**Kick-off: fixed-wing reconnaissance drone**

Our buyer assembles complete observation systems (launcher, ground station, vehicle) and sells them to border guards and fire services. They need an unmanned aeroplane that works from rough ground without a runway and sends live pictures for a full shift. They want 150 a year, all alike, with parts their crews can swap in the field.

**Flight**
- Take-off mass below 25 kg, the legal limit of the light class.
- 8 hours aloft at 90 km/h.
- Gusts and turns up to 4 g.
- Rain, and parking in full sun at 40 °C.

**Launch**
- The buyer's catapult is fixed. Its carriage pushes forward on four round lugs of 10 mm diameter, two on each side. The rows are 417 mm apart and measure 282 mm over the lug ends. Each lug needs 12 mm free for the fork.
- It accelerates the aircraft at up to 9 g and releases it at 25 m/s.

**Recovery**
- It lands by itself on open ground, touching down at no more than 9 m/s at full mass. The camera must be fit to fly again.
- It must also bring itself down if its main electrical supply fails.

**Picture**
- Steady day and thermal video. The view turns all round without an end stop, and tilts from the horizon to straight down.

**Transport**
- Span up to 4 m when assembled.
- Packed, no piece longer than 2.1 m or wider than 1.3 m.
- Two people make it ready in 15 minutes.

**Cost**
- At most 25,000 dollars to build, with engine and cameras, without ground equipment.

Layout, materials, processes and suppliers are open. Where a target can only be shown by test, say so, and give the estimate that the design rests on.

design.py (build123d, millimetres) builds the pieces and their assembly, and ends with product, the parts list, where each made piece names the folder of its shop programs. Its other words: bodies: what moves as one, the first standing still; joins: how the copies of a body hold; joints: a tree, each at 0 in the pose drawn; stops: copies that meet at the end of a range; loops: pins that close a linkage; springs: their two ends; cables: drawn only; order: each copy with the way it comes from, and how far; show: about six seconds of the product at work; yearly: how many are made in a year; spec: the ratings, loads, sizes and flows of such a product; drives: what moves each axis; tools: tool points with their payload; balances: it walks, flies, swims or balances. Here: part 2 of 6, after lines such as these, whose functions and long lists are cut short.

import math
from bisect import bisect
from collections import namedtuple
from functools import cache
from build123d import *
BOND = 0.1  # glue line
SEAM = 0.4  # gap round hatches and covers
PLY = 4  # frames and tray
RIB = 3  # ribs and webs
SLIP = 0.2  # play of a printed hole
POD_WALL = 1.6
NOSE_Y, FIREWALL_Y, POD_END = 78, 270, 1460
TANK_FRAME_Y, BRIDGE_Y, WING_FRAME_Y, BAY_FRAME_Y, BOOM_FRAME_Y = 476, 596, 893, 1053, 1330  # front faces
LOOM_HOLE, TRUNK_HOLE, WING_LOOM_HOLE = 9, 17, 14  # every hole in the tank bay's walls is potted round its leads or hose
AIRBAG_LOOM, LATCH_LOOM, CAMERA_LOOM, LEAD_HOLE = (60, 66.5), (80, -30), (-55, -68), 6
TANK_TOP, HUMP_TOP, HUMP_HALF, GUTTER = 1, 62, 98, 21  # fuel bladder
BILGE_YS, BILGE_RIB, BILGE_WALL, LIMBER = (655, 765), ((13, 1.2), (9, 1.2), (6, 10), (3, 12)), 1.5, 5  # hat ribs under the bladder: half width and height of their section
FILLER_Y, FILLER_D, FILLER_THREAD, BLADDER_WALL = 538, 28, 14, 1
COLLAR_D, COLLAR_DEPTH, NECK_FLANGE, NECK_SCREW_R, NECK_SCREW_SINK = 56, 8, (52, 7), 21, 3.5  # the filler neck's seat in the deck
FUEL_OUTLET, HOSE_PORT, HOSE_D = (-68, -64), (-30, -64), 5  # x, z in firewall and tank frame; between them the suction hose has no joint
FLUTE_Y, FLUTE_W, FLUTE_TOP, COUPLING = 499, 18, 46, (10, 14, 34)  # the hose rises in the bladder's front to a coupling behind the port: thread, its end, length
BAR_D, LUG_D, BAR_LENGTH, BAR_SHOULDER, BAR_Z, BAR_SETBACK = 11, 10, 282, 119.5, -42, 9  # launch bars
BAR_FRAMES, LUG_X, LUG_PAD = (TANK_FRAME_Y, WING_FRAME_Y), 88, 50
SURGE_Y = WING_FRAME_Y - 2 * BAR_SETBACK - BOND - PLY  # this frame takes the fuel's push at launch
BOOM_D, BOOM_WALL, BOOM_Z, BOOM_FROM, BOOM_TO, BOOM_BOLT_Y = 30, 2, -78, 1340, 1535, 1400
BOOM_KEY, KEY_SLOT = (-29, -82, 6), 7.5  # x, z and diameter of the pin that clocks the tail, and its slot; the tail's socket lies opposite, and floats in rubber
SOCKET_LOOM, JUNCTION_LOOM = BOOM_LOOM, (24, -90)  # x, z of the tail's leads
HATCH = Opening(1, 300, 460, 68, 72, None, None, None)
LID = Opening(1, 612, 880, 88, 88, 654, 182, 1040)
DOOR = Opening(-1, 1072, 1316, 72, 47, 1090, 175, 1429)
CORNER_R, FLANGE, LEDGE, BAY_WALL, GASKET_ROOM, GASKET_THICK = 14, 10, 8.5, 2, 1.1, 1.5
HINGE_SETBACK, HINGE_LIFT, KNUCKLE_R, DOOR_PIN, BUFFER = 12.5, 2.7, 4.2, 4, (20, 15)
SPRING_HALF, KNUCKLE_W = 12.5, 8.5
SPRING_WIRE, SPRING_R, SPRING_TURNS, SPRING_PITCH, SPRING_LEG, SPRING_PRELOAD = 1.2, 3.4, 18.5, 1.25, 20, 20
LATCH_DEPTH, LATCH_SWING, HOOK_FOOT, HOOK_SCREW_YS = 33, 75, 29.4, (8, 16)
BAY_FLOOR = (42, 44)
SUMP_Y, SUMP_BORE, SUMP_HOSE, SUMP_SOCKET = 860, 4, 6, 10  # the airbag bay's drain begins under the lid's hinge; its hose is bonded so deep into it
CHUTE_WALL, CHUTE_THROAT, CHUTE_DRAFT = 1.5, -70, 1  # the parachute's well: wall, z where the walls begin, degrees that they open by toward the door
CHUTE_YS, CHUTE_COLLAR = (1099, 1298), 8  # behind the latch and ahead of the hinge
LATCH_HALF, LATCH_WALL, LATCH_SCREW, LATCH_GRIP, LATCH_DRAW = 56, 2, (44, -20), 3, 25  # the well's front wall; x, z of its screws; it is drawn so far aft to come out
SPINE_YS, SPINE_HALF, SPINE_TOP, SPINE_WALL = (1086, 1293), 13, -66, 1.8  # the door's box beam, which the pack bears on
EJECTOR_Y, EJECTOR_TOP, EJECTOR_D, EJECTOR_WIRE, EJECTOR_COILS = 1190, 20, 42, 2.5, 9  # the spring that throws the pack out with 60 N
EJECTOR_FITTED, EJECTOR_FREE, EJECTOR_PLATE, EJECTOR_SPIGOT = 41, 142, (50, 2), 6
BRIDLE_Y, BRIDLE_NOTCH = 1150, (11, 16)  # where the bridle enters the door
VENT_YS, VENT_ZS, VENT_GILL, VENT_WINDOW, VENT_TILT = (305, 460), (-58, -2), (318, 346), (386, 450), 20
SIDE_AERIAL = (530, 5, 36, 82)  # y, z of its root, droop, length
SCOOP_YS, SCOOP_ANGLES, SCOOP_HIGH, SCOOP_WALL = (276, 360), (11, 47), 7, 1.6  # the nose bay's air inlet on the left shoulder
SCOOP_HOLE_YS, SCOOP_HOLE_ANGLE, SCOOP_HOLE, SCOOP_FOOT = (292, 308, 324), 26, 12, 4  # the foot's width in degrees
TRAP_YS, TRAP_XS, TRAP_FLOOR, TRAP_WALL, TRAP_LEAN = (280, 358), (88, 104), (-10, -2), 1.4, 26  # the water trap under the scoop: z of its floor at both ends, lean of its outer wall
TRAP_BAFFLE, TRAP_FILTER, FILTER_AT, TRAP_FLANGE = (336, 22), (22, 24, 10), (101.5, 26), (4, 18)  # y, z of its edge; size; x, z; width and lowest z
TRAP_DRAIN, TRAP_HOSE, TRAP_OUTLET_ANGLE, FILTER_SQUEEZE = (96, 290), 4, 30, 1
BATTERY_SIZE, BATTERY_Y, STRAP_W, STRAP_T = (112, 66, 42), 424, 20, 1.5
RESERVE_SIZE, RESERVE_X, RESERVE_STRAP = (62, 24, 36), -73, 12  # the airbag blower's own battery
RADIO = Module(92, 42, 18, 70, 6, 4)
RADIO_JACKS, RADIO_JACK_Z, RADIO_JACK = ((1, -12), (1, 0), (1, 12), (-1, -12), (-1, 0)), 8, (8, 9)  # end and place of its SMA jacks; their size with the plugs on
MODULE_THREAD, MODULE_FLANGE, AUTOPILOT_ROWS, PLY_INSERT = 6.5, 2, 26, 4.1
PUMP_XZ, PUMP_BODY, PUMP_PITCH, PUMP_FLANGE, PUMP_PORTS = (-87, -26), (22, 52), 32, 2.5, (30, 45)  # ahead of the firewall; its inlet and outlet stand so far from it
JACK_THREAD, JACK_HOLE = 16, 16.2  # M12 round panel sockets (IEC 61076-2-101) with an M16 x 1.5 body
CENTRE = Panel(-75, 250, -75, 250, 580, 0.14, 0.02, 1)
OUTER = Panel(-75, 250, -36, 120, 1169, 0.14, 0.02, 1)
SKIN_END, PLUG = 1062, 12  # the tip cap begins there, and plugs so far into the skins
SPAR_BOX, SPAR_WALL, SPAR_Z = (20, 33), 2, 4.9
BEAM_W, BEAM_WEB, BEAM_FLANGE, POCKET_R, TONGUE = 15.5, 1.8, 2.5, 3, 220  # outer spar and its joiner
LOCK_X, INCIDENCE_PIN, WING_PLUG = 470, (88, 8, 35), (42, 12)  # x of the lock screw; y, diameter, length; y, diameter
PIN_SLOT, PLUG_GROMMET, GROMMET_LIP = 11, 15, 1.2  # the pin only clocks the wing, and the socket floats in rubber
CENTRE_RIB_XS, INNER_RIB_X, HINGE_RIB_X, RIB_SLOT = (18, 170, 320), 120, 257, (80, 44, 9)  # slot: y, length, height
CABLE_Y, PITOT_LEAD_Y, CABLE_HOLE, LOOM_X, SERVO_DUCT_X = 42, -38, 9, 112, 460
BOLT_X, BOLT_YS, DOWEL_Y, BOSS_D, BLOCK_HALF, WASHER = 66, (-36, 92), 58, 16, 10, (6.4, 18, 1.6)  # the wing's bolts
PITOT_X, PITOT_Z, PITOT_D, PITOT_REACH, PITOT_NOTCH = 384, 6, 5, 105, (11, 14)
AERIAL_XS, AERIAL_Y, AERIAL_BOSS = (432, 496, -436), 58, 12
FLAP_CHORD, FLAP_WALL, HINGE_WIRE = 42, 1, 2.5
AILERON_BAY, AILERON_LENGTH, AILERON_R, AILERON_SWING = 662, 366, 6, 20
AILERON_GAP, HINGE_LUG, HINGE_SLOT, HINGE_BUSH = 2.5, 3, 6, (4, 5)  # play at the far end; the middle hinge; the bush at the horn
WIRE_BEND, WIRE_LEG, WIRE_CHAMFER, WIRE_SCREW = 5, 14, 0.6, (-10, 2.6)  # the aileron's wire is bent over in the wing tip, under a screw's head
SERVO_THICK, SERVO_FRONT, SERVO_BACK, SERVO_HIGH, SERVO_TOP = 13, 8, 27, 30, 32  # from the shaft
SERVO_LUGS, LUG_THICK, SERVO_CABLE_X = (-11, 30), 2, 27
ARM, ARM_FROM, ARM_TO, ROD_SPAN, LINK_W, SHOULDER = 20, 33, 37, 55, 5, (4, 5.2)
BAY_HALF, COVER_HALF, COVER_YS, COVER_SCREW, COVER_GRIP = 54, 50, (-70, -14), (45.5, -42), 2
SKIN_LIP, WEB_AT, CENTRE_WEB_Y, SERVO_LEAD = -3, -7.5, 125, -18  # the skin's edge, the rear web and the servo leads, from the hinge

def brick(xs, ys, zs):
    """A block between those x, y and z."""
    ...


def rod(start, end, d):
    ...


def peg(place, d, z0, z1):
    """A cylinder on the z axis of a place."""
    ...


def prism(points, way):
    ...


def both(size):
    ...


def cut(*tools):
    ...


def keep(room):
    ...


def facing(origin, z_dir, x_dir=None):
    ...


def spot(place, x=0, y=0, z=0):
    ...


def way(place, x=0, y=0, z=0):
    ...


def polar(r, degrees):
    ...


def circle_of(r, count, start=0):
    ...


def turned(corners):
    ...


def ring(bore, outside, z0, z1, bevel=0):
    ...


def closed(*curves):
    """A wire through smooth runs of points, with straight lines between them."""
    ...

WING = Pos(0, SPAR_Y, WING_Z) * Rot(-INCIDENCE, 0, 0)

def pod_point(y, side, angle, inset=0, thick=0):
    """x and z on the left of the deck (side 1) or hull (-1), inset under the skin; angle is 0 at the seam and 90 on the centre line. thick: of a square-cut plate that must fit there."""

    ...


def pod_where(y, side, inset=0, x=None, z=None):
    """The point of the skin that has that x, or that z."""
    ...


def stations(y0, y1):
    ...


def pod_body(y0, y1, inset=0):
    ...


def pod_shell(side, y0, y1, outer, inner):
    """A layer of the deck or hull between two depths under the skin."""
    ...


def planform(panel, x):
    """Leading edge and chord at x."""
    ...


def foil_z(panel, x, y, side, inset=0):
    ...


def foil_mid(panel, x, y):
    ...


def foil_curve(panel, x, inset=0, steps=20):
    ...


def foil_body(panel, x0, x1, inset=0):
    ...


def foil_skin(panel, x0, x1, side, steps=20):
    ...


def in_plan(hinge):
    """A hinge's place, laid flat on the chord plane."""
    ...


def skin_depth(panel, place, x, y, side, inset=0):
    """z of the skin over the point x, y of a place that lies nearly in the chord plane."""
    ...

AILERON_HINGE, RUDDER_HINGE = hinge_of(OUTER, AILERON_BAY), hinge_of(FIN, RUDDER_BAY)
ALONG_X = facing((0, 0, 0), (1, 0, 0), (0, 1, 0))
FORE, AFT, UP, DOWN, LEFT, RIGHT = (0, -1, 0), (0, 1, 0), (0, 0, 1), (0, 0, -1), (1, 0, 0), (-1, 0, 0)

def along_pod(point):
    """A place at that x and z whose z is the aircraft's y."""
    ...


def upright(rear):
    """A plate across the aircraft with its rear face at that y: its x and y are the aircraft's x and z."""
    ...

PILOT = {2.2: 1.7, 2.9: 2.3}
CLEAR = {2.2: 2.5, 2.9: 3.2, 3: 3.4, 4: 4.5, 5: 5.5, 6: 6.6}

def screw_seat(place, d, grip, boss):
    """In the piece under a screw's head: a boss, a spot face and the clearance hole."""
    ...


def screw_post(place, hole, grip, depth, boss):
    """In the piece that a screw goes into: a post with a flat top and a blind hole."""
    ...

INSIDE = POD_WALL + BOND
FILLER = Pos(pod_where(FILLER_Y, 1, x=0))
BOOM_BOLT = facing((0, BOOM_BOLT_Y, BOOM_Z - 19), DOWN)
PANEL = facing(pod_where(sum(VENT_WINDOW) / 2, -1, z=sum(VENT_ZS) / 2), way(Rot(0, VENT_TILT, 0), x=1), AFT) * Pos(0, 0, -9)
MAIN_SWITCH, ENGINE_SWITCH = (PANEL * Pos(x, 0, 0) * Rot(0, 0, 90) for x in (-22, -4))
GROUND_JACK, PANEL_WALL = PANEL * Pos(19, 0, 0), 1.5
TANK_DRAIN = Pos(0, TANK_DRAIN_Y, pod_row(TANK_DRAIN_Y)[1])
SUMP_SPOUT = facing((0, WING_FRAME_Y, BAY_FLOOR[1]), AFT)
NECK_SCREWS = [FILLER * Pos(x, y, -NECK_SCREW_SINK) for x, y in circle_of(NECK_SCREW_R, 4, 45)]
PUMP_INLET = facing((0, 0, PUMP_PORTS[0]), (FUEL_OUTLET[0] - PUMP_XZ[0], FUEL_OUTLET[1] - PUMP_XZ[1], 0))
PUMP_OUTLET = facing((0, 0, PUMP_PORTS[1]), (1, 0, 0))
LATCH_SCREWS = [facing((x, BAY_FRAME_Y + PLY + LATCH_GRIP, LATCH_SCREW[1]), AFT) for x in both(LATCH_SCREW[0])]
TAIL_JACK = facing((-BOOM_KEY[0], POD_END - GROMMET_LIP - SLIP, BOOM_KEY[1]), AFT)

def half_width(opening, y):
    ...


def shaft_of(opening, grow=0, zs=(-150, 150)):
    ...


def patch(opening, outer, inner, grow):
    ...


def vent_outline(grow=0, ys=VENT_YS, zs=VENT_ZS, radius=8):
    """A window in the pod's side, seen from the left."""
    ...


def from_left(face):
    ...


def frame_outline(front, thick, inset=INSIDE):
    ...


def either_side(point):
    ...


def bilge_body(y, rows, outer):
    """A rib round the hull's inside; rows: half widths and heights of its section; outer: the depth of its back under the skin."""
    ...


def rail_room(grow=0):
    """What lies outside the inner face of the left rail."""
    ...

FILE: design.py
@cache
def make_lug_block(frame):
    """Bonded to the hull's left side and to a frame, it takes the launch bar's load right at the skin."""
    xs, y, zs = (LUG_X, 150), frame - BAR_SETBACK, (BAR_Z - LUG_PAD / 2, BAR_Z + LUG_PAD / 2)
    boss = BAR_SETBACK - 0.5
    with BuildPart() as block:
        add(brick(xs, (y - BAR_SETBACK, frame - BOND), zs))
        cut(pod_body(frame - 60, frame + 40, INSIDE + 3) & brick(both(160), (frame - 40, frame - 3), both(150)))
        add(rod((LUG_X, y, BAR_Z), (150, y, BAR_Z), 2 * boss))
        add(brick(xs, (y, frame - 1), (BAR_Z - boss, BAR_Z + boss)))
        keep(pod_body(frame - 62, frame + 42, INSIDE))
        cut(rod((0, y, BAR_Z), (160, y, BAR_Z), BAR_D + SLIP))
    return block.part


def make_boom_socket():
    with BuildPart() as socket:
        add(brick(both(90), (BOOM_FROM, BOOM_FROM + 2.5), both(150)))
        add(brick(both(90), (POD_END - 4, POD_END), both(150)))
        add(rod((0, BOOM_FROM, BOOM_Z), (0, POD_END, BOOM_Z), BOOM_D + 5))
        add(brick(both(2), (BOOM_FROM, POD_END), both(150)))
        add(peg(BOOM_BOLT, 14, -47, 0))
        add(rod((BOOM_KEY[0], POD_END - 12, BOOM_KEY[1]), (BOOM_KEY[0], POD_END, BOOM_KEY[1]), BOOM_KEY[2] + 5))
        add(peg(TAIL_JACK, PLUG_GROMMET + 7, -RIB, 0))
        keep(pod_body(BOOM_FROM - 4, POD_END + 4, INSIDE))
        cut(rod((0, BOOM_FROM - 1, BOOM_Z), (0, POD_END + 1, BOOM_Z), BOOM_D + SLIP))
        cut(Solid.make_cone(BOOM_D / 2, BOOM_D / 2 + 1.2, 1.2, Plane((0, POD_END - 1, BOOM_Z), z_dir=AFT)))
        with BuildSketch(upright(POD_END + 1)):
            with Locations(BOOM_KEY[:2]):
                SlotOverall(KEY_SLOT, BOOM_KEY[2] + SLIP, rotation=math.degrees(math.atan2(BOOM_KEY[1] - BOOM_Z, BOOM_KEY[0])))
        extrude(amount=15, mode=Mode.SUBTRACT)
        cut(peg(TAIL_JACK, PLUG_GROMMET, -5, 1), peg(TAIL_JACK, PLUG_GROMMET + 4, 0, 3), peg(along_pod(SOCKET_LOOM), LOOM_HOLE, BOOM_FROM - 1, BOOM_FROM + 4))
        cut(peg(BOOM_BOLT, 12, 0, 20), peg(BOOM_BOLT, 15, -80, -47), peg(BOOM_BOLT, CLEAR[5], -50, 1), peg(BOOM_BOLT, 6, -48, -39))
    return socket.part


def make_vent_panel():
    """On the left side: a gill that lets the nose bay's air out, and a recess for two switches and the ground power socket."""
    span = VENT_YS[0] - 8, VENT_YS[1] + 8
    window = VENT_WINDOW[1] - VENT_WINDOW[0]
    with BuildPart() as panel:
        add(pod_shell(-1, *span, -2.5, -BOND) & from_left(vent_outline()))
        add(pod_shell(-1, *span, -1, 9) & from_left(vent_outline(-6.3, radius=12) - vent_outline(-8.8, radius=12)))  # collar in the hull's window
        add(PANEL * brick(both(window / 2 + PANEL_WALL), both(17 + PANEL_WALL), (-PANEL_WALL, 20)) & pod_body(*span, -1.5))
        cut(PANEL * brick(both(window / 2), both(17), (0, 30)), peg(GROUND_JACK, JACK_HOLE, -3, 1), *(switch * brick(both(9.6), both(6.45), both(3)) for switch in (MAIN_SWITCH, ENGINE_SWITCH)))
        cut(from_left(vent_outline(-10, (VENT_GILL[0] - 10, VENT_GILL[1] + 10), radius=12)))
    return panel.part


def scoop_body(ys, angles, thin, base):
    """A blister on the deck that is highest at its mouth; thin: what it is lower than the scoop's outside by; base: its depth under the skin."""

    def section(y):
        high = SCOOP_HIGH * (1 - ((y - SCOOP_YS[0]) / (SCOOP_YS[1] - SCOOP_YS[0])) ** 2)
        arc = [angles[0] + (angles[1] - angles[0]) * k / 8 for k in range(9)]
        lift = lambda angle: SCOOP_WALL + BOND - thin + high * math.sin(math.pi * (angle - SCOOP_ANGLES[0]) / (SCOOP_ANGLES[1] - SCOOP_ANGLES[0])) ** 2
        line = lambda inset: [(x, y, z) for angle in arc for x, z in [pod_point(y, 1, angle, inset(angle))]]
        return closed(line(lambda angle: -lift(angle)), line(lambda angle: base)[::-1])

    return Solid.make_loft([section(y) for y in stations(*ys)])


def make_air_scoop():
    with BuildPart() as scoop:
        add(scoop_body(SCOOP_YS, SCOOP_ANGLES, 0, -BOND))
        cut(scoop_body((SCOOP_YS[0] - 2, SCOOP_YS[1] - 14), (SCOOP_ANGLES[0] + SCOOP_FOOT, SCOOP_ANGLES[1] - SCOOP_FOOT), SCOOP_WALL, 1))
    return scoop.part


def trap_room(inset):
    """The water trap's box, so far under its outside; its floor falls toward the drain."""
    run, rise = polar(90, 90 - TRAP_LEAN)
    inner, outer = TRAP_XS[0] + inset, TRAP_XS[1] - inset * 90 / rise
    section = lambda y, floor: Wire.make_polygon([(x, y, z) for x, z in ((inner, floor), (outer + (floor - TRAP_FLOOR[0]) * run / rise, floor), (outer + run, TRAP_FLOOR[0] + rise), (inner, TRAP_FLOOR[0] + rise))])
    return Solid.make_loft([section(y + side * inset, floor + inset) for y, side, floor in zip(TRAP_YS, (1, -1), TRAP_FLOOR)], ruled=True)


FILTER = facing((FILTER_AT[0], TRAP_YS[1], FILTER_AT[1]), AFT, LEFT)
TRAP_SPOUT = Pos(*TRAP_DRAIN, TRAP_FLOOR[0] - 6)


def make_water_trap():
    """The scoop's air strikes its inner wall, passes under a baffle and leaves aft, past the board, through a filter; the water runs overboard."""
    span, (width, high, thick) = (TRAP_YS[0] - 8, TRAP_YS[1] + 8), TRAP_FILTER
    with BuildPart() as trap:
        add(trap_room(0) & pod_body(*span, INSIDE + 0.5))
        add(pod_shell(1, *span, INSIDE, INSIDE + TRAP_WALL) & brick((TRAP_XS[0] - TRAP_FLANGE[0], 150), (TRAP_YS[0] - TRAP_FLANGE[0], TRAP_YS[1] + TRAP_FLANGE[0]), (TRAP_FLANGE[1], 100)))
        add(peg(TRAP_SPOUT, TRAP_HOSE + 1, 0, 8))
        cut(trap_room(TRAP_WALL) - brick(both(150), (TRAP_BAFFLE[0], TRAP_BAFFLE[0] + TRAP_WALL), (TRAP_BAFFLE[1], 100)), peg(TRAP_SPOUT, TRAP_HOSE - 1, -1, 11))
        add(FILTER * brick(both(width / 2 + 1.2), both(high / 2 + 1.2), (-1, thick)))
        cut(FILTER * brick(both(width / 2 - FILTER_SQUEEZE / 2), both(high / 2 - FILTER_SQUEEZE / 2), (0, thick)), FILTER * brick(both(width / 2 - 1.5), both(high / 2 - 1.5), (-TRAP_WALL - 1, 1)))
    return trap.part


def make_bay_filter():
    with BuildPart() as pad:
        Box(*TRAP_FILTER, align=(Align.CENTER, Align.CENTER, Align.MIN))
    return pad.part


def make_filler_collar():
    """Bonded into the deck, it covers the cut edge; the bladder's neck is drawn up against it."""
    span = FILLER_Y - COLLAR_D, FILLER_Y + COLLAR_D
    with BuildPart() as collar:
        add(peg(FILLER, COLLAR_D, -COLLAR_DEPTH, 6) & pod_body(*span))
        add(peg(FILLER, COLLAR_D + 2 * FLANGE, -20, 6) & pod_shell(1, *span, INSIDE, INSIDE + 2))
        cut(peg(FILLER, FILLER_D + SLIP, -20, 6), peg(FILLER, FILLER_D + 2, -1, 6))
        for screw in NECK_SCREWS:
            cut(peg(screw, 6.5, 0, 10), peg(screw, CLEAR[3], -10, 1))
    return collar.part


@cache
def make_rocker_switch():
    with BuildPart() as switch:
        add(brick(both(9.5), both(6.35), (-11, 0)))
        add(brick(both(10.5), both(7.5), (0, 2)))
        with BuildSketch(Plane.XZ):
            Polygon((-8.3, 2), (8.3, 2), (8.3, 5), (0, 3), (-8.3, 3), align=None)
        extrude(amount=5, both=True)
        for x in both(3.5):
            add(brick((x - 0.4, x + 0.4), both(2.4), (-17, -11)))
    return switch.part


@cache
def make_side_aerial():
    y, z, droop, reach = SIDE_AERIAL
    wall = pod_where(y, -1, z=z + 5) - pod_where(y, -1, z=z - 5)
    with BuildPart() as aerial:
        add(Rot(math.degrees(math.atan2(wall.X, wall.Z)) - droop, 0, 0) * turned([(0, 0.15), (7, 0.15), (7, 2, 0.8), (0, 2)]))
        add(turned([(0, -10), (3, -10), (3, 8), (2.2, 14), (2.2, reach), (0, reach)]))
        with Locations((0, 0, reach)):
            Sphere(4.5)
    return aerial.part


# ---------------------------------------------------------------- Hatch, airbag lid and parachute door


def door_hinge(opening):
    """X along the pin, Y toward the door's free edge, Z out of the pod."""
    at = pod_where(opening.rear - HINGE_SETBACK, opening.side, x=0) + (0, 0, opening.side * HINGE_LIFT)
    return facing(at, (0, 0, opening.side), (-opening.side, 0, 0))


def door_latch(opening):
    """The latch servo's axis: its arm points out of the pod, and its pin lies on the centre line."""
    at = pod_where(opening.latch, opening.side, x=0) - (0, 0, opening.side * LATCH_DEPTH)
    return facing(at, (0, 0, -opening.side), (-opening.side, 0, 0)) * Pos(-ARM_TO - SHOULDER[1] / 2, 0, 0)


def servo_screws(axis, end=1):
    return [axis * Pos(end * (SERVO_TOP - SERVO_HIGH / 2), y, -LUG_THICK / 2) * Rot(180, 0, 0) for y in SERVO_LUGS]


def servo_posts(axis, end=1, height=7):
    """Two posts that a servo's lugs are screwed to."""
    for screw in servo_screws(axis, end):
        add(peg(screw, 5.6, -LUG_THICK - height, -LUG_THICK))
        cut(peg(screw, PILOT[2.2], -7.2, 0))


def surround(opening, floor):
    """A flange that is bonded under the skin, a ledge for the gasket, and a wall that reaches in as far as floor."""
    span = opening.front - 16, opening.rear + 16
    with BuildPart() as frame:
        add(patch(opening, INSIDE, POD_WALL + 3, FLANGE))
        cut(patch(opening, -3, POD_WALL + GASKET_ROOM, 0), shaft_of(opening, 1 - LEDGE))
        if floor is not None:
            zs = floor, opening.side * 150
            add((shaft_of(opening, BAY_WALL - LEDGE, zs) - shaft_of(opening, -LEDGE)) & pod_body(*span, POD_WALL + 2))
    return frame.part


def knuckles(hinge, inner, bore):
    for side in both(1):
        add(hinge * rod((side * inner, 0, 0), (side * (inner + KNUCKLE_W), 0, 0), 2 * KNUCKLE_R))
    cut(hinge * rod((-31, 0, 0), (31, 0, 0), bore))


def hinged_surround(opening, floor):
    hinge, reach = door_hinge(opening), SPRING_HALF + KNUCKLE_W
    with BuildPart() as frame:
        add(surround(opening, floor))
        add(patch(opening, 0, POD_WALL + 2.2, -SEAM) & hinge * brick(both(100), (-20, -SEAM), both(40)))
        for side in both(1):
            add(hinge * brick((side * (reach + 0.5), side * (reach + 10)), (-9, 0), (-6.5, 0)))
        cut(hinge * rod((-reach - 0.4, 0, 0), (reach + 0.4, 0, 0), 2 * KNUCKLE_R + 1), hinge * brick(both(SPRING_HALF), (-4.1, 1), (-8, 0)))
        knuckles(hinge, reach + 0.5, DOOR_PIN + BOND)
    return frame.part


LINK_X = ARM_TO + SHOULDER[1] / 2


def hook_screws(latch):
    return [latch * Pos(LINK_X, y, -HOOK_FOOT - 2) * Rot(180, 0, 0) for y in HOOK_SCREW_YS]


@cache
def make_latch_hook():
    """Its catch is an arc about the servo's axis, so that the door's pull doesn't turn the arm."""
    catch = ARM - SHOULDER[0] / 2
    with BuildPart() as hook:
        with BuildSketch(Plane.YZ.offset(LINK_X - 2)):
            Circle(catch)
            Circle(catch - 4.5, mode=Mode.SUBTRACT)
            with Locations((-2, 0)):
                Rectangle(11.5, 30, align=(Align.MIN, Align.MAX), mode=Mode.INTERSECT)
            Polygon((-2, -13.6), (-6, -13), (-6, -15.4), (-2, -math.sqrt(catch**2 - 4)), align=None)  # draws the door onto its gasket
            Polygon((3, -14), (9.5, -11), (13, 1 - HOOK_FOOT), (3, 1 - HOOK_FOOT), align=None)
        extrude(amount=4)
        add(brick((LINK_X - 3.5, LINK_X + 3.5), (4.2, 20), (-HOOK_FOOT, 6 - HOOK_FOOT)))
        cut(*(peg(screw, PILOT[2.2], -7.2, 0) for screw in hook_screws(Pos())))
    return hook.part


def door_spine():
    """With the skin it makes a box beam from hinge to latch; it is open over the hook, on a thick floor."""
    half, box, latch = SPINE_HALF - SPINE_WALL, DOOR.latch + 24, door_latch(DOOR)
    with BuildPart() as spine:
        add(brick(both(SPINE_HALF), SPINE_YS, (-150, SPINE_TOP)) & pod_body(DOOR.front - 16, DOOR.rear + 16, 1.2))
        cut(brick(both(half), (box + SPINE_WALL, DOOR.rear), (-150, SPINE_TOP - SPINE_WALL)), brick(both(half), (DOOR.front, box), (latch.position.Z - ARM - 5, 0)))
    return spine.part


def make_door(opening):
    hinge, latch, reach = door_hinge(opening), door_latch(opening), SPRING_HALF + KNUCKLE_W
    with BuildPart() as ribs:
        add(shaft_of(opening, -LEDGE - 3) - shaft_of(opening, -LEDGE - 4.5))
        add(brick(both(0.8), (opening.front + LEDGE + 4, opening.rear - LEDGE - 4), both(150)))
        add(latch * brick((LINK_X - 5, LINK_X + 5), (3, 21), (-40, -20)))
        keep(pod_shell(opening.side, opening.front - 16, opening.rear + 16, 1, POD_WALL + 4))
        keep(hinge * brick(both(100), (5, 300), both(60)))
    with BuildPart() as door:
        add(patch(opening, 0, POD_WALL, -SEAM) & hinge * brick(both(100), (SEAM, 300), both(60)))
        add(ribs.part)
        if opening == DOOR:
            add(door_spine())
        cut(latch * brick((LINK_X - 3.7, LINK_X + 3.7), (2, 20.2), (-HOOK_FOOT, -20)))
        for screw in hook_screws(latch):
            cut(peg(screw, 4.8, 0, 5), peg(screw, CLEAR[2.2], -4, 1))
        add(hinge * brick(both(SPRING_HALF), (4, 7), (-SPRING_LEG - 2, -HINGE_LIFT - 0.5)))  # the spring's leg presses here
        cut(hinge * brick(both(SPRING_HALF), (-1, 4.1), both(8)))
        cut(*(hinge * brick((side * reach, side * (reach + 10.5)), (-1, KNUCKLE_R + 0.6), both(10)) for side in both(1)))
        for x in (SPRING_HALF, -reach):
            add(hinge * prism([(x, 0.5, 0), (x, 0.5, -4), (x, 5, -8), (x, 12, -8), (x, 20, -3.8), (x, 10, -3.4), (x, 3, 2.5)], (KNUCKLE_W, 0, 0)))
        knuckles(hinge, SPRING_HALF, DOOR_PIN + 0.3)
        if opening == DOOR:
            cut(*(Pos(side * half_width(DOOR, BRIDLE_Y), BRIDLE_Y, 0) * brick(both(BRIDLE_NOTCH[0]), both(BRIDLE_NOTCH[1] / 2), (-150, 0)) for side in both(1)))
    return door.part


def door_buffer(opening):
    """The open door falls on it, far from its hinge; z points into the pod."""
    at = lambda y: pod_where(y, opening.side, -BOND, x=0)
    return facing(at(opening.buffer), (at(opening.buffer + 1) - at(opening.buffer - 1)).cross(Vector(LEFT)) * opening.side)


@cache
def make_door_buffer():
    return turned([(0, -BUFFER[1]), (0.42 * BUFFER[0], -BUFFER[1]), (BUFFER[0] / 2, 0), (0, 0)])


def make_gasket(opening):
    """Round a door it is open at the hinge, which lies downstream; what gets in there leaves by the drains."""
    with BuildPart() as gasket:
        add(patch(opening, POD_WALL + GASKET_ROOM - GASKET_THICK, POD_WALL + GASKET_ROOM, -1))
        cut(shaft_of(opening, -4))
        if opening.latch:
            cut(door_hinge(opening) * brick(both(100), (-20, 8), both(60)))
    return gasket.part


@cache
def make_door_spring():
    """Both legs point into the pod, one along the bay's wall and one along the door's tab."""
    half = SPRING_TURNS * SPRING_PITCH / 2
    with BuildPart() as spring:
        add(ALONG_X * ring(2 * SPRING_R - SPRING_WIRE, 2 * SPRING_R + SPRING_WIRE, -half - SPRING_WIRE / 2, half + SPRING_WIRE / 2, 0.3))
        for side in both(1):
            add(rod((-side * half, side * SPRING_R, -0.5), (-side * half, side * SPRING_R, -SPRING_LEG), SPRING_WIRE - 0.04))
    return spring.part


HATCH_SCREWS = [Pos(pod_where(y, 1, x=x) - (0, 0, 1.2)) for y in (HATCH.front + 14, HATCH.rear - 14) for x in both(HATCH.half_front - 12)]
HATCH_GRIP = 3.5


def make_hatch_surround():
    with BuildPart() as frame:
        add(surround(HATCH, None))
        add(patch(HATCH, POD_WALL + 2, 12, BAY_WALL + 0.5 - LEDGE) - shaft_of(HATCH, -LEDGE))
        for screw in HATCH_SCREWS:
            side = math.copysign(1, screw.position.X)
            add(screw * brick((0, side * 13), both(4.5), (-HATCH_GRIP - 8, 0)) & pod_body(HATCH.front - 16, HATCH.rear + 16, POD_WALL + 1.6))
            screw_post(screw, 4, HATCH_GRIP, 7.5, 9)
    return frame.part


def make_hatch():
    with BuildPart() as hatch:
        add(patch(HATCH, 0, POD_WALL, -SEAM))
        for screw in HATCH_SCREWS:
            screw_seat(screw, 3, HATCH_GRIP, 8.6)
    return hatch.part


def wing_point(x, y):
    return spot(WING, x, y, foil_z(CENTRE, x, y, 1))


WING_BOLTS = [Pos(x, wing_point(x, y).Y, BAY_FLOOR[1] + 2) for y in BOLT_YS for x in both(BOLT_X)]
WING_SEAT = BAY_FLOOR[0] - 1.5  # the wing's bosses end here
WING_DOWELS = [Pos(x, wing_point(x, DOWEL_Y).Y, WING_SEAT - 14) for x in both(BOLT_X)]
BLOWER_AT = Pos(-34, 656, BAY_FLOOR[1]) * Rot(0, 0, 90)
BLOWER_DUCT = BLOWER_AT * Pos(0, 0, 18) * ALONG_X
BLOWER_EAR = 22, 8, 2  # from the axis, height of its post, thickness
BLOWER_SCREWS = [BLOWER_AT * Pos(0, y, sum(BLOWER_EAR[1:])) for y in both(BLOWER_EAR[0])]
AIRBAG_YS, STRIP_Y, STRIP_PITCH, NECK_D = (694, 842), 850, 80, 34.6
AIRBAG_SCREWS = [Pos(x, STRIP_Y, BAY_FLOOR[1] + 3) for x in both(STRIP_PITCH / 2)]

def make_airbag_bay():
    """Bonded into the deck between two frames, and closed against the tank bay; the centre section is bolted up against its floor, and stays in the pod for good."""
    with BuildPart() as bay:
        add(hinged_surround(LID, BAY_FLOOR[0]))
        add(shaft_of(LID, 1 - LEDGE, BAY_FLOOR))
        for ys in ((BRIDGE_Y + PLY + BOND, LID.front + 7), (LID.rear - 7, WING_FRAME_Y - BOND)):
            add(brick(both(48), ys, (BAY_FLOOR[0], BAY_FLOOR[0] + 3)))
        add(brick(both(48), (BRIDGE_Y + PLY + BOND, BRIDGE_Y + PLY + 2), (BAY_FLOOR[0], 66)))
        add(brick(both(48), (WING_FRAME_Y - 2, WING_FRAME_Y - BOND), (BAY_FLOOR[0], 62)))
        sump = SUMP_Y - WING_FRAME_Y  # the drain's duct lies half sunk in the floor, and is open to the bay above
        add(peg(SUMP_SPOUT, SUMP_HOSE + 2 * BAY_WALL, sump - BAY_WALL, -BOND) - shaft_of(LID, -LEDGE, (BAY_FLOOR[1], 150)))
        cut(peg(SUMP_SPOUT, SUMP_BORE, sump, 0), peg(SUMP_SPOUT, SUMP_HOSE + SLIP, -SUMP_SOCKET, 0))
        for bolt in WING_BOLTS:
            add(peg(bolt, BOSS_D + 4, WING_SEAT - bolt.position.Z, 0))
            add(bolt * brick((0, math.copysign(LID.half_front - LEDGE + 1 - BOLT_X, bolt.position.X)), both(10), (-3, 0)))
            cut(peg(bolt, CLEAR[6], -10, 1))
        for dowel in WING_DOWELS:
            add(peg(dowel, BOSS_D - 2, 14, 22))
            cut(peg(dowel, 8 + SLIP, 0, 20.5))
        servo_posts(door_latch(LID), height=door_latch(LID).position.Z - BAY_FLOOR[1])
        for screw in BLOWER_SCREWS:
            add(peg(screw, 7, -sum(BLOWER_EAR[1:]) - 1, -BLOWER_EAR[2]))
            cut(peg(screw, PILOT[2.9], -10.4, 0))
        for screw in AIRBAG_SCREWS:
            add(peg(screw, 7, -9, -4))
            cut(peg(screw, PILOT[2.9], -12, 0))
        cut(*(rod((x, LID.front, z), (x, LID.front + 14, z), LOOM_HOLE) for x, z in either_side(AIRBAG_LOOM)))
    return bay.part


def chute_room(grow, front, zs=(CHUTE_THROAT, 80)):
    """The parachute's well from that y aft; it is nowhere wider than the door's throat."""

    def section(z):
        wider = grow - LEDGE - (z - CHUTE_THROAT) * math.tan(math.radians(CHUTE_DRAFT))
        ends = front, CHUTE_YS[1] + grow
        return Wire.make_polygon([(hand * (half_width(DOOR, y) + wider), y, z) for hand in both(1) for y in ends[::hand]])

    return Solid.make_loft([section(z) for z in zs], ruled=True)


CHUTE_SPAN = DOOR.front - 16, DOOR.rear + 16
CHUTE_FRONT, CHUTE_REAR = (Vector(half_width(DOOR, y) - LEDGE, y, CHUTE_THROAT) for y in CHUTE_YS)
CHUTE_SIDE = facing(CHUTE_FRONT, (CHUTE_REAR - CHUTE_FRONT).cross(way(Rot(0, -CHUTE_DRAFT, 0), z=1)), CHUTE_REAR - CHUTE_FRONT)
CHUTE_SERVO = door_latch(DOOR) * Rot(90, 180, 0)  # it stands upright, ahead of the well
EJECTOR = Pos(0, EJECTOR_Y, EJECTOR_TOP - EJECTOR_FITTED)
EJECTOR_BORE = EJECTOR_D - 2 * EJECTOR_WIRE


def make_parachute_surround():
    """The walls of the well stand in its collar, flush with its throat; the latch's arm swings through a slot in front."""
    with BuildPart() as frame:
        add(chute_room(2 * CHUTE_WALL, DOOR.latch, (CHUTE_THROAT - CHUTE_WALL, CHUTE_THROAT + CHUTE_COLLAR)))
        cut(chute_room(CHUTE_WALL + BOND, DOOR.front), shaft_of(DOOR, -LEDGE) & brick(both(100), (DOOR.front, CHUTE_YS[1]), both(150)))
        add(hinged_surround(DOOR, CHUTE_THROAT))
        cut(door_latch(DOOR) * brick((ARM_FROM - 1, ARM_TO + SHOULDER[1] + 3.5), (-ARM, 0), (-ARM - 4, 0)))
    return frame.part


@cache
def make_chute_side():
    room = pod_body(*CHUTE_SPAN, INSIDE) & brick(both(150), (DOOR.latch, CHUTE_YS[1] - BOND), (CHUTE_THROAT + BOND, 150))
    outer_face = section(CHUTE_SIDE.inverse() * room, Plane.XY.offset(CHUTE_WALL))
    with BuildPart() as wall:
        extrude(outer_face.face(), CHUTE_WALL, dir=DOWN)
    return wall.part


def make_chute_end():
    half, (run, rise) = half_width(DOOR, CHUTE_YS[1] + CHUTE_WALL) - LEDGE + CHUTE_WALL, polar(150, 90 + CHUTE_DRAFT)
    with BuildPart() as wall:
        with BuildSketch():
            Polygon((-half, CHUTE_THROAT), (half, CHUTE_THROAT), (half + run, CHUTE_THROAT + rise), (-half - run, CHUTE_THROAT + rise), align=None)
            add(frame_outline(CHUTE_YS[1], CHUTE_WALL), mode=Mode.INTERSECT)
        extrude(amount=CHUTE_WALL)
    return wall.part


def make_latch_housing():
    """The well's smooth front wall, with the latch's servo on its far side; two sunk screws hold it to the bay frame, and it comes out through the door."""
    front, wall, z = BAY_FRAME_Y + PLY, CHUTE_YS[0] - LATCH_WALL, LATCH_SCREW[1]
    with BuildPart() as housing:
        with BuildSketch(upright(CHUTE_YS[0])):
            with Locations((0, CHUTE_THROAT - 1)):
                Rectangle(2 * LATCH_HALF, 200, align=(Align.CENTER, Align.MIN))
                RectangleRounded(2 * SPINE_HALF + 2, 2 * (SPINE_TOP - CHUTE_THROAT + 3), 2, mode=Mode.SUBTRACT)  # for the door's beam and hook
            add(frame_outline(CHUTE_YS[0] + LATCH_DRAW, LATCH_WALL, INSIDE + 1), mode=Mode.INTERSECT)
        extrude(amount=LATCH_WALL)
        servo_posts(CHUTE_SERVO, -1)
        for screw in LATCH_SCREWS:
            cheek = (front, CHUTE_THROAT + 4), (wall + 1, CHUTE_THROAT + 4), (wall + 1, z + 45), (front + 18, z), (front, z)
            add(prism([(screw.position.X - LATCH_WALL / 2, *corner) for corner in cheek], (LATCH_WALL, 0, 0)))
            add(peg(screw, 9.5, -LATCH_GRIP, wall + 1 - screw.position.Y))
            cut(peg(screw, 6.5, 0, 50), peg(screw, CLEAR[3], -LATCH_GRIP, 1))
    return housing.part


def ejector_spigot(z0, z1):
    return ring(EJECTOR_BORE - SLIP - 3, EJECTOR_BORE - SLIP, z0, z1, 0.4)


def make_ejector_seat():
    """Bonded under the deck; the spring's end coil is bonded round its spigot."""
    d, thick = EJECTOR_PLATE
    span = EJECTOR_Y - d, EJECTOR_Y + d
    with BuildPart() as seat:
        add(EJECTOR * ejector_spigot(EJECTOR_FITTED - EJECTOR_SPIGOT, 60) & pod_body(*span, INSIDE + 0.6))
        add(EJECTOR * ring(EJECTOR_BORE - 2, d - 2, EJECTOR_FITTED, EJECTOR_FITTED + thick))
        add(EJECTOR * ring(EJECTOR_BORE - 10, d + 8, 0, 60) & pod_shell(1, *span, INSIDE, INSIDE + 1.5))
    return seat.part


def make_ejector_plate():
    """Pushes the pack; the spring's other end coil is bonded round its spigot, so that it stays with the aircraft."""
    d, thick = EJECTOR_PLATE
    with BuildPart() as plate:
        add(turned([(0, -thick), (d / 2, -thick, 0.8), (d / 2, 0), (0, 0)]))
        add(ejector_spigot(-1, EJECTOR_SPIGOT))
    return plate.part


def make_ejector_spring():
    return ring(EJECTOR_BORE, EJECTOR_D, 0, EJECTOR_FITTED)


# ---------------------------------------------------------------- Bought units in the pod


@cache
def make_module(size, through=()):
    """A boxed electronic unit with its sockets at one end; it is screwed down through sunk holes, or has two M3 holes below."""
    with BuildPart() as unit:
        Box(size.length, size.width, size.height, align=(Align.CENTER, Align.CENTER, Align.MIN))
        fillet(unit.edges().filter_by(Axis.Z), 3)
        chamfer(unit.edges().group_by(Axis.Z)[-1], 0.8)
        with BuildSketch(Plane.XY.offset(size.height)):
            with Locations((size.length / 2 - 7, 0)), GridLocations(1, size.width / (size.plugs + 0.4), 1, size.plugs):
                Rectangle(6, size.width / (size.plugs + 0.4) - 3)
            if size.fins:
                with Locations((-6, 0)), GridLocations(1, (size.width - 6) / size.fins, 1, size.fins):
                    Rectangle(size.length - 20, (size.width - 6) / size.fins / 2)
        extrude(amount=-3, mode=Mode.SUBTRACT)
        for x, y in through:
            cut(peg(Pos(x, y, 0), 7, MODULE_FLANGE, size.height), peg(Pos(x, y, 0), CLEAR[3], 0, size.height))
        if not through:
            cut(*(peg(Pos(x, 0, 0), 3, 0, MODULE_THREAD) for x in both(size.pitch / 2)))
    return unit.part


def make_radio():
    with BuildPart() as radio:
        add(make_module(RADIO))
        for end, y in RADIO_JACKS:
            add(rod((end * (RADIO.length / 2 - 1), y, RADIO_JACK_Z), (end * (RADIO.length / 2 + RADIO_JACK[1]), y, RADIO_JACK_Z), RADIO_JACK[0]))
    return radio.part


def make_battery():
    with BuildPart() as battery:
        Box(*BATTERY_SIZE, align=(Align.CENTER, Align.CENTER, Align.MIN))
        fillet(battery.edges().filter_by(Axis.X), 8)
        add(brick((26, 42), (-BATTERY_SIZE[1] / 2 - 4, -BATTERY_SIZE[1] / 2 + 2), (26, 34)))  # plug
    return battery.part


def make_recovery_battery():
    with BuildPart() as battery:
        Box(*RESERVE_SIZE, align=(Align.CENTER, Align.CENTER, Align.MIN))
        fillet(battery.edges().filter_by(Axis.X), 2)
    return battery.part


def make_battery_strap(size, width):
    with BuildPart() as strap:
        with BuildSketch(Plane.XZ):
            with Locations((0, (size[2] - PLY) / 2)):
                RectangleRounded(size[0] + 2 * STRAP_T, size[2] + PLY + 2 * STRAP_T, STRAP_T)
                Rectangle(size[0], size[2] + PLY, mode=Mode.SUBTRACT)
        extrude(amount=width / 2, both=True)
    return strap.part


PUMP_BARB = 19  # from the pump's axis to the end of a port


def make_fuel_pump():
    d, length = PUMP_BODY
    with BuildPart() as pump:
        with BuildSketch():
            SlotCenterToCenter(PUMP_PITCH, 8, rotation=90)
            with GridLocations(1, PUMP_PITCH, 1, 2):
                Circle(CLEAR[3] / 2, mode=Mode.SUBTRACT)
        extrude(amount=PUMP_FLANGE)
        add(turned([(0, 0), (d / 2, 0), (d / 2, length, 2), (0, length)]))
        for port in (PUMP_INLET, PUMP_OUTLET):
            add(port * turned([(0, 9), (2.5, 9), (2.5, 12), (3.3, 12), (3.3, 15), (2.5, 15), (2.5, 16), (2.9, 16), (2.3, PUMP_BARB), (0, PUMP_BARB)]))
    return pump.part


TANK_YS = TANK_FRAME_Y + PLY + BOND, SURGE_Y - BOND
BLADDER_OUTLET = facing((HOSE_PORT[0], FLUTE_Y, FLUTE_TOP), DOWN)


@cache
def tank_room(inset):
    """Under the wing, with a hump ahead of it; it lies on the hull, its ribs and rails, and leaves a gutter over the drain."""
    (front, rear), keel, grow = (TANK_YS[0] + inset, TANK_YS[1] - inset), TANK_DRAIN.position.Z, BOND + inset
    waist = [(BILGE_RIB[0][0] + 3 + grow, -0.4), (BILGE_RIB[1][0] + 1 + grow, BILGE_RIB[1][1] + 1 + grow), *((half + grow, high + grow) for half, high in BILGE_RIB[2:])]
    with BuildPart() as room:
        with BuildSketch(Plane.XY.offset(TANK_TOP - 5)):
            with Locations((0, front)):
                RectangleRounded(2 * (HUMP_HALF - inset), BRIDGE_Y - 2 - inset - front, 20 - inset, align=(Align.CENTER, Align.MIN))
        extrude(amount=HUMP_TOP - TANK_TOP + 5 - inset)
        fillet(room.edges().group_by(Axis.Z)[-1], 12 - inset)
        add(pod_body(TANK_YS[0] - 6, TANK_YS[1] + 6, INSIDE + inset) & brick(both(200), (front, rear), (-120, TANK_TOP - inset)))
        cut(*(bilge_body(y, waist, 0) for y in BILGE_YS), rail_room(grow), rail_room(grow).mirror(Plane.YZ))
        cut(prism([(-200, front - 1, keel + GUTTER + inset), (-200, front - 1, keel - 1), (-200, front + GUTTER + inset, keel - 1)], (400, 0, 0)))
        with BuildSketch(Plane.XY.offset(FLUTE_TOP + inset)):
            with Locations((HOSE_PORT[0], FLUTE_Y - 20)):
                SlotCenterToCenter(40, FLUTE_W + 2 * inset, rotation=90)
        extrude(amount=-200, mode=Mode.SUBTRACT)
    return room.part


def make_fuel_bladder():
    with BuildPart() as bladder:
        add(tank_room(0))
        add(peg(FILLER, FILLER_D + 4, HUMP_TOP - FILLER.position.Z - 0.5, -COLLAR_DEPTH - NECK_FLANGE[1]))
        cut(tank_room(BLADDER_WALL), peg(FILLER, 22, -50, 0), peg(BLADDER_OUTLET, 3, -2, 1))
    return bladder.part


def make_bladder_outlet():
    """Vulcanised to the bladder; its valve and the pick-up hose behind it are not drawn"""
    d, end, _ = COUPLING
    return turned([(1.5, 0), (8, 0), (8, 3, 0.4), (d / 2, 3), (d / 2, end, 0.6), (1.5, end)])


def make_fuel_coupling():
    """Crimped on the hose; fingers undo it through the port, and both halves then shut."""
    d, end, length = COUPLING
    return turned([(d / 2, 4), (7, 4, 0.5), (7, end + 8, 1), (3.5, end + 8), (3.5, length), (1.5, length), (1.5, end), (d / 2, end)])


def make_filler_neck():
    """Vulcanised to the bladder; a seal in its flange, not drawn, bears on the collar"""
    d, thick = NECK_FLANGE
    with BuildPart() as neck:
        add(turned([(11, -COLLAR_DEPTH - thick), (d / 2, -COLLAR_DEPTH - thick, 1), (d / 2, -COLLAR_DEPTH, 0.4), (FILLER_D / 2, -COLLAR_DEPTH), (FILLER_D / 2, -1, 0.8), (11, -1)]))
        cut(*(peg(Pos(x, y, -COLLAR_DEPTH), 3, 0.7 - thick, 1) for x, y in circle_of(NECK_SCREW_R, 4, 45)))
    return neck.part


def make_fuel():
    return tank_room(BLADDER_WALL + BOND)


def make_filler_cap():
    with BuildPart() as cap:
        add(turned([(0, -FILLER_THREAD), (11, -FILLER_THREAD, 1), (11, -1), (FILLER_D / 2, -1), (FILLER_D / 2, 1.5, 0.8), (0, 1.5)]))
        cut(brick(both(9), both(1.2), (-0.5, 2)))
    return cap.part


def make_airbag():
    """Folded, with the tab that its clamp strip holds, and the neck that is tied over the blower's outlet."""
    with BuildPart() as bag:
        add(brick(both(LID.half_front - LEDGE - 1), AIRBAG_YS, (BAY_FLOOR[1], 100)))
        fillet(bag.edges().filter_by(Axis.Z), 10)
        keep(pod_body(LID.front - 16, LID.rear + 16, POD_WALL + 4.6))
        cut(*(brick((side * (BOLT_X - 11), side * 100), (LID.front, LID.rear), (BAY_FLOOR[0], BAY_FLOOR[1] + 11)) for side in both(1)))  # over the wing's bolts
        add(brick(both(46), (AIRBAG_YS[1] - 1, STRIP_Y + 6), (BAY_FLOOR[1], BAY_FLOOR[1] + 1)))
        add(peg(BLOWER_DUCT, NECK_D, 30, 50))
        cut(peg(BLOWER_DUCT, 33, 29, 38), peg(BLOWER_DUCT, 30, 29, 49), *(peg(screw, CLEAR[2.9], -4, 0) for screw in AIRBAG_SCREWS))
    return bag.part


def make_airbag_strip():
    with BuildPart() as strip:
        with BuildSketch():
            SlotCenterToCenter(STRIP_PITCH, 12)
            with GridLocations(STRIP_PITCH, 1, 2, 1):
                Circle(CLEAR[2.9] / 2, mode=Mode.SUBTRACT)
        extrude(amount=2)
    return strip.part


def make_blower():
    with BuildPart() as blower:
        add(Pos(0, 0, 18) * ALONG_X * turned([(15, -24), (17, -24, 0.5), (16.5, -20), (16.5, 38), (15, 38)]))
        add(rod((-18, 0, 18), (16, 0, 18), 15))
        for blade in range(7):
            add(Pos(-12, 0, 18) * Rot(360 * blade / 7, 0, 0) * Rot(0, 0, 35) * brick(both(4), both(0.4), (5, 15.2)))
        add(brick(both(20), both(4), (0, 8)))
        with BuildSketch(Plane.XY.offset(BLOWER_EAR[1])):
            SlotCenterToCenter(2 * BLOWER_EAR[0], 7, rotation=90)
            Rectangle(8, 26, mode=Mode.SUBTRACT)
            with GridLocations(1, 2 * BLOWER_EAR[0], 1, 2):
                Circle(CLEAR[2.9] / 2, mode=Mode.SUBTRACT)
        extrude(amount=BLOWER_EAR[2])
    return blower.part


def make_parachute():
    """Canopy, lines and pilot chute, pressed into their bag in a jig; the spring throws the bag clear, and the pilot chute draws the canopy out."""
    ys = CHUTE_YS[0] + BOND, CHUTE_YS[1] - BOND
    with BuildPart() as pack:
        add(chute_room(-BOND, ys[0]))
        add(shaft_of(DOOR, -LEDGE - 2 * BOND, (-150, CHUTE_THROAT + 1)) & brick(both(100), ys, both(150)))
        keep(pod_body(*CHUTE_SPAN, INSIDE + 2))
        cut(pod_shell(-1, DOOR.front - 18, DOOR.rear + 18, -1, POD_WALL + 5.5), brick(both(SPINE_HALF + 0.5), CHUTE_SPAN, (-150, SPINE_TOP)))
        cut(peg(EJECTOR, EJECTOR_PLATE[0] + 1, -EJECTOR_PLATE[1], 60))
    return pack.part


# ================================================================ Servos, links and control surfaces


@cache
def make_servo_case():
    """Its shaft lies along x; it is screwed down flat by two lugs."""
    middle = SERVO_TOP - SERVO_HIGH / 2
    with BuildPart() as case:
        add(brick((SERVO_TOP - SERVO_HIGH, SERVO_TOP), (-SERVO_FRONT, SERVO_BACK), both(SERVO_THICK / 2)))
        chamfer(case.edges().filter_by(Axis.X), 1)
        with BuildSketch():
            with Locations((middle, sum(SERVO_LUGS) / 2)):
                SlotCenterToCenter(SERVO_LUGS[1] - SERVO_LUGS[0], 6, rotation=90)
            with Locations(*[(middle, y) for y in SERVO_LUGS]):
                Circle(CLEAR[2.2] / 2, mode=Mode.SUBTRACT)
        extrude(amount=LUG_THICK / 2, both=True)
        cut(peg(ALONG_X, 6.06, SERVO_TOP - 10, SERVO_TOP + 1))
    return case.part


def lever(hub):
    """An arm that hangs along -z, tapped M3 at its end."""
    with BuildPart() as arm:
        with BuildSketch(Plane.YZ.offset(ARM_FROM)):
            Circle(hub / 2)
            with Locations((0, -ARM)):
                Circle(3.5)
            Polygon((-hub / 2, 0), (-3.5, -ARM), (3.5, -ARM), (hub / 2, 0), align=None)
            with Locations((0, -ARM)):
                Circle(1.5, mode=Mode.SUBTRACT)
        extrude(amount=ARM_TO - ARM_FROM)
    return arm.part


@cache
def make_servo_arm():
    with BuildPart() as arm:
        add(lever(9))
        add(peg(ALONG_X, 6, SERVO_TOP - 9.9, ARM_FROM + 1))
    return arm.part


@cache
def make_shoulder_screw():
    d, length = SHOULDER
    with BuildPart() as screw:
        add(turned([(0, -4), (1.5, -4, 0.3), (1.5, 0), (d / 2, 0), (d / 2, length), (3.5, length), (3.5, length + 2.5, 0.4), (0, length + 2.5)]))
        with BuildSketch(Plane.XY.offset(length + 2.5)):
            RegularPolygon(1, 6, major_radius=False)
        extrude(amount=-1.6, mode=Mode.SUBTRACT)
    return screw.part


@cache
def make_ball_link():
    with BuildPart() as link:
        add(ring(SHOULDER[0] + 0.05, 9, -LINK_W / 2, LINK_W / 2, 0.3))
        add(rod((3.5, 0, 0), (16, 0, 0), LINK_W - 0.2))
        cut(rod((6, 0, 0), (17, 0, 0), 3))
    return link.part


@cache
def make_push_rod():
    return turned([(0, -40), (1.5, -40, 0.3), (1.5, 0, 0.3), (0, 0)])


def flap_profile(nose, inset=0):
    with BuildSketch(Plane.YZ) as profile:
        Circle(nose - inset)
        tail = FLAP_CHORD - 7 * inset
        Polygon((0, inset - nose), (5, inset - nose), (tail, -1 + 0.2 * inset), (tail, 1 - 0.2 * inset), (5, nose - inset), (0, nose - inset), align=None)
    return profile.sketch.face()


def flap_body(nose, x0, x1, inset=0):
    return Solid.extrude(Pos(x0, 0, 0) * flap_profile(nose, inset), (x1 - x0, 0, 0))


def wire_eye(place, thick):
    """A bore for the hinge wire through a wall about that place, with a lead-in each side."""
    r = HINGE_WIRE / 2 + 0.15
    return place * ALONG_X * turned([(0, -thick / 2 - 0.2), (r + 1.2, -thick / 2 - 0.2), (r, 1 - thick / 2), (r, thick / 2 - 1), (r + 1.2, thick / 2 + 0.2), (0, thick / 2 + 0.2)])


def hollow_flap(nose, x0, x1, cells):
    """A hollow length of control surface; the hinge wire passes its inner walls freely, and a bush at x0 bears on it."""
    pitch, wall = (x1 - x0 - 8) / cells, HINGE_BUSH[1]
    with BuildPart() as flap:
        add(flap_body(nose, x0, x1))
        cut(*(flap_body(nose, x0 + wall + k * pitch, x0 + wall - 2 + (k + 1) * pitch, FLAP_WALL) for k in range(cells)))
        cut(peg(ALONG_X, 7, x0 + wall + 1, x1 - wall - 1), peg(ALONG_X, HINGE_BUSH[0] + BOND, x0 - 1, x0 + wall + 2), wire_eye(Pos(x1 - wall / 2, 0, 0), wall))
        cut(peg(Pos(0, 9, 0) * ALONG_X, 5, x0 - 1, x1 + 1))  # powder's way out
    return flap.part


@cache
def make_hinge_bush():
    return ring(HINGE_WIRE + 0.04, HINGE_BUSH[0], 0, HINGE_BUSH[1], 0.3)


MIDDLE_HINGE = ARM_FROM + AILERON_LENGTH / 2


@cache
def make_hinge_bracket():
    """Bonded to the rear web, it bears the wire in the middle of an aileron's half."""
    with BuildPart() as bracket:
        add(brick(both(14), (WEB_AT + BOND, WEB_AT + 1.1), both(4)))
        with BuildSketch(Plane.YZ):
            Circle(4)
            Rectangle(-WEB_AT - 1, 8, align=(Align.MAX, Align.CENTER))
        extrude(amount=HINGE_LUG / 2, both=True)
        cut(wire_eye(Pos(), HINGE_LUG))
    return bracket.part


@cache
def make_control_surface(nose, length):
    """One half of an aileron or ruddervator, with its horn at the end toward the servo bay."""
    with BuildPart() as surface:
        add(hollow_flap(nose, ARM_FROM, ARM_FROM + length, round(length / 60)))
        if length == AILERON_LENGTH:
            middle = Pos(MIDDLE_HINGE, 0, 0)
            add(middle * flap_body(nose, *both(HINGE_SLOT / 2 + HINGE_LUG), FLAP_WALL / 2))
            cut(middle * brick(both(HINGE_SLOT / 2), (-10, 5.2), both(10)), peg(middle * Pos(0, 9, 0) * ALONG_X, 5, -10, 10))
            cut(*(wire_eye(middle * Pos(x, 0, 0), HINGE_LUG) for x in both((HINGE_SLOT + HINGE_LUG) / 2)))
        with BuildSketch(Plane.YZ.offset(ARM_FROM)):
            Polygon((3.6, 1 - nose), (2.6, -9.5), (-3.6, 2 - ARM), (3.2, -ARM - 2.4), (19, -3.2), align=None)
            with Locations((0, -ARM)):
                Circle(4.2)
                Circle(2, mode=Mode.SUBTRACT)
        extrude(amount=ARM_TO - ARM_FROM)
    return surface.part


@cache
def make_hinge_wire(ends):
    with BuildPart() as wire:
        with BuildSketch(Plane.XY.offset(ends[0])):
            Circle(HINGE_WIRE / 2)
        extrude(amount=ends[1] - ends[0])
    return wire.part


@cache
def make_aileron_wire():
    start, end = AILERON_WIRE
    with BuildPart() as wire:
        with BuildLine(Plane.XZ) as path:
            FilletPolyline((0, start), (0, end), (-WIRE_LEG, end), radius=WIRE_BEND)
        with BuildSketch(Plane.XY.offset(start)):
            Circle(HINGE_WIRE / 2)
        sweep(path=path.wire())
        chamfer(wire.edges().group_by(Axis.Z)[0] + wire.edges().group_by(Axis.X)[0], WIRE_CHAMFER)
    return wire.part


def servo_axis(hinge):
    return hinge * Pos(0, -ROD_SPAN, 0)


def cover_screws(panel, hinge):
    x, y = COVER_SCREW
    return [in_plan(hinge) * Pos(end * x, y, skin_depth(panel, in_plan(hinge), end * x, y, -1) + 0.3) * Rot(180, 0, 0) for end in both(1)]


def cover_outline(hinge, grow=0):
    with BuildSketch() as sketch:
        with Locations((0, sum(COVER_YS) / 2)):
            RectangleRounded(2 * (COVER_HALF + grow), COVER_YS[1] - COVER_YS[0] + 2 * grow, 4 + grow)
    return in_plan(hinge) * sketch.face()


def cover_room(hinge, grow=0, top=-2):
    return Solid.extrude(Pos(0, 0, top) * cover_outline(hinge, grow), (0, 0, -30))


def bay_posts(panel, hinge):
    """Posts for two servos and their cover; they reach past the upper skin, to be trimmed."""
    with BuildPart() as posts:
        for end in both(1):
            servo_posts(servo_axis(hinge), end, 16)
        for screw in cover_screws(panel, hinge):
            add(peg(screw, 6, -30, -COVER_GRIP))
            cut(peg(screw, PILOT[2.2], -COVER_GRIP - 6, 0))
    return posts.part


@cache
def make_servo_cover(panel):
    hinge = AILERON_HINGE if panel == OUTER else RUDDER_HINGE
    xs = hinge.position.X - 90, hinge.position.X + 90
    with BuildPart() as cover:
        add(foil_body(panel, *xs) & cover_room(hinge))
        cut(foil_body(panel, xs[0] - 1, xs[1] + 1, panel.wall))
        for screw in cover_screws(panel, hinge):
            screw_seat(screw, 2.2, COVER_GRIP, 6)
        cut(*(servo_axis(hinge) * brick((end * (ARM_FROM - 1), end * (ARM_TO + 1)), both(11.5), (-30, 0)) for end in both(1)))
    return cover.part


# ================================================================ Wing

LINING = CENTRE.wall + BOND
AILERON_PLAN = in_plan(AILERON_HINGE)
AILERON_WIRE = -410, 505  # from and to, along the hinge
WIRE_KEEPER = AILERON_HINGE * Pos(AILERON_WIRE[1] + HINGE_WIRE / 2, *WIRE_SCREW) * ALONG_X
SPAR_FACE = SPAR_BOX[0] / 2 + BOND
PIN_AT, PLUG_AT = (Pos(0, y, round(foil_mid(CENTRE, 0, y), 1)) * ALONG_X for y in (INCIDENCE_PIN[0], WING_PLUG[0]))
LOCK_SCREWS = [Pos(x, 0, SPAR_Z - SPAR_BOX[1] / 2) * Rot(180, 0, 0) for x in both(LOCK_X)]
AERIAL_ROOT = Pos(0, AERIAL_Y, round(foil_z(CENTRE, 0, AERIAL_Y, -1)) - 1) * Rot(180, 0, 0)
PITOT = facing((PITOT_X, CENTRE.le_root, PITOT_Z), FORE, LEFT)
SKIN_HOLES = {  # x, y and diameter in the upper and the lower skin of the centre section
    1: [(x, y, BOSS_D + 2) for x in both(BOLT_X) for y in (*BOLT_YS, DOWEL_Y)] + [(x, y, WING_LOOM_HOLE) for x in both(LOOM_X) for y in (CABLE_Y, PITOT_LEAD_Y)],
    -1: [(x, 0, 11) for x in both(LOCK_X)] + [(x, AERIAL_Y, AERIAL_BOSS + 1) for x in AERIAL_XS],
}


def make_centre_skin(side):
    with BuildPart() as skin:
        add(foil_skin(CENTRE, -CENTRE.span, CENTRE.span, side))
        cut(*(peg(Pos(x, y, 0), d, -40, 40) for x, y, d in SKIN_HOLES[side]))
        if side > 0:
            extrude(pitot_notches(), amount=30, both=True, mode=Mode.SUBTRACT)
    return skin.part


def pitot_notches():
    with BuildSketch() as notches:
        with Locations(*[(x, CENTRE.le_root) for x in both(PITOT_X)]):
            SlotOverall(2 * PITOT_NOTCH[1], PITOT_NOTCH[0], rotation=90)
    return notches.sketch


@cache
def make_outer_skin(side):
    with BuildPart() as skin:
        add(foil_skin(OUTER, 0, SKIN_END, side))
        cut(aileron_gap())
        if side < 0:
            cut(cover_room(AILERON_HINGE, SEAM, 0))
    return skin.part


def aileron_gap():
    """Open to the skin's end, with a round inner corner."""
    with BuildSketch() as gap:
        with Locations((-ARM_FROM - AILERON_LENGTH - AILERON_GAP, SKIN_LIP)):
            RectangleRounded(1000, 70, 3.2, align=(Align.MIN, Align.MIN))
    return AILERON_PLAN * Solid.extrude(Pos(0, 0, -30) * gap.face(), (0, 0, 60))


def make_centre_spar():
    with BuildPart() as spar:
        with BuildSketch(Plane.YZ):
            Rectangle(*SPAR_BOX)
            Rectangle(*(size - 2 * SPAR_WALL for size in SPAR_BOX), mode=Mode.SUBTRACT)
        extrude(amount=CENTRE.span - RIB - BOND, both=True)
        cut(*(peg(Pos(x, 0, 0), CLEAR[5], -SPAR_BOX[1], 0) for x in both(LOCK_X)))
    return spar.part


def rib_section(panel, x, ys):
    """What fits between the skins from x to one rib's thickness further out."""
    curve = [(y, z, 0) for _, y, z in foil_curve(panel, x + RIB, LINING)]
    tail = [[(y + 0.8 * (sum(planform(panel, x + RIB)) - 2 - y), 0.2 * z, 0)] for y, z, _ in (curve[-1], curve[0])]
    return Face(closed(curve, *tail)) & Face(Wire.make_polygon([(ys[0], -40), (ys[1], -40), (ys[1], 40), (ys[0], 40)]))


@cache
def make_rib(panel, x, ys):
    mid = lambda y: (y, foil_mid(panel, x, y))
    with BuildPart() as rib:
        with BuildSketch():
            add(rib_section(panel, x, ys))
            with Locations(mid(CABLE_Y)):
                Circle(CABLE_HOLE / 2, mode=Mode.SUBTRACT)
            with Locations(mid(RIB_SLOT[0])):  # the foam runs through here
                SlotOverall(*RIB_SLOT[1:], mode=Mode.SUBTRACT)
            if x == HINGE_RIB_X:
                wire = spot(AILERON_HINGE, (x + RIB / 2 - AILERON_BAY) / way(AILERON_HINGE, x=1).X)
                with Locations((wire.Y, wire.Z)):
                    Circle(HINGE_WIRE / 2 + 0.2, mode=Mode.SUBTRACT)
        extrude(amount=RIB)
    return rib.part


def make_outer_rib(x):
    """From the spar aft; the hinge rib runs into the trailing edge, and keeps the foam out of the aileron's gap."""
    return make_rib(OUTER, x, (BEAM_W / 2 + BOND, sum(planform(OUTER, x)) - 22 * (x != HINGE_RIB_X)))


@cache
def make_dam(panel, x, ys, holes=()):
    """A rib that closes a cell of foam."""
    with BuildPart() as dam:
        with BuildSketch():
            add(rib_section(panel, x, ys))
            for y, d in holes:
                with Locations((y, foil_mid(panel, x, y))):
                    Circle(d / 2, mode=Mode.SUBTRACT)
        extrude(amount=RIB)
    return dam.part


NOSE_RIB_YS, CENTRE_RIB_YS = (-100, -SPAR_FACE), (SPAR_FACE, CENTRE_WEB_Y - RIB - BOND)
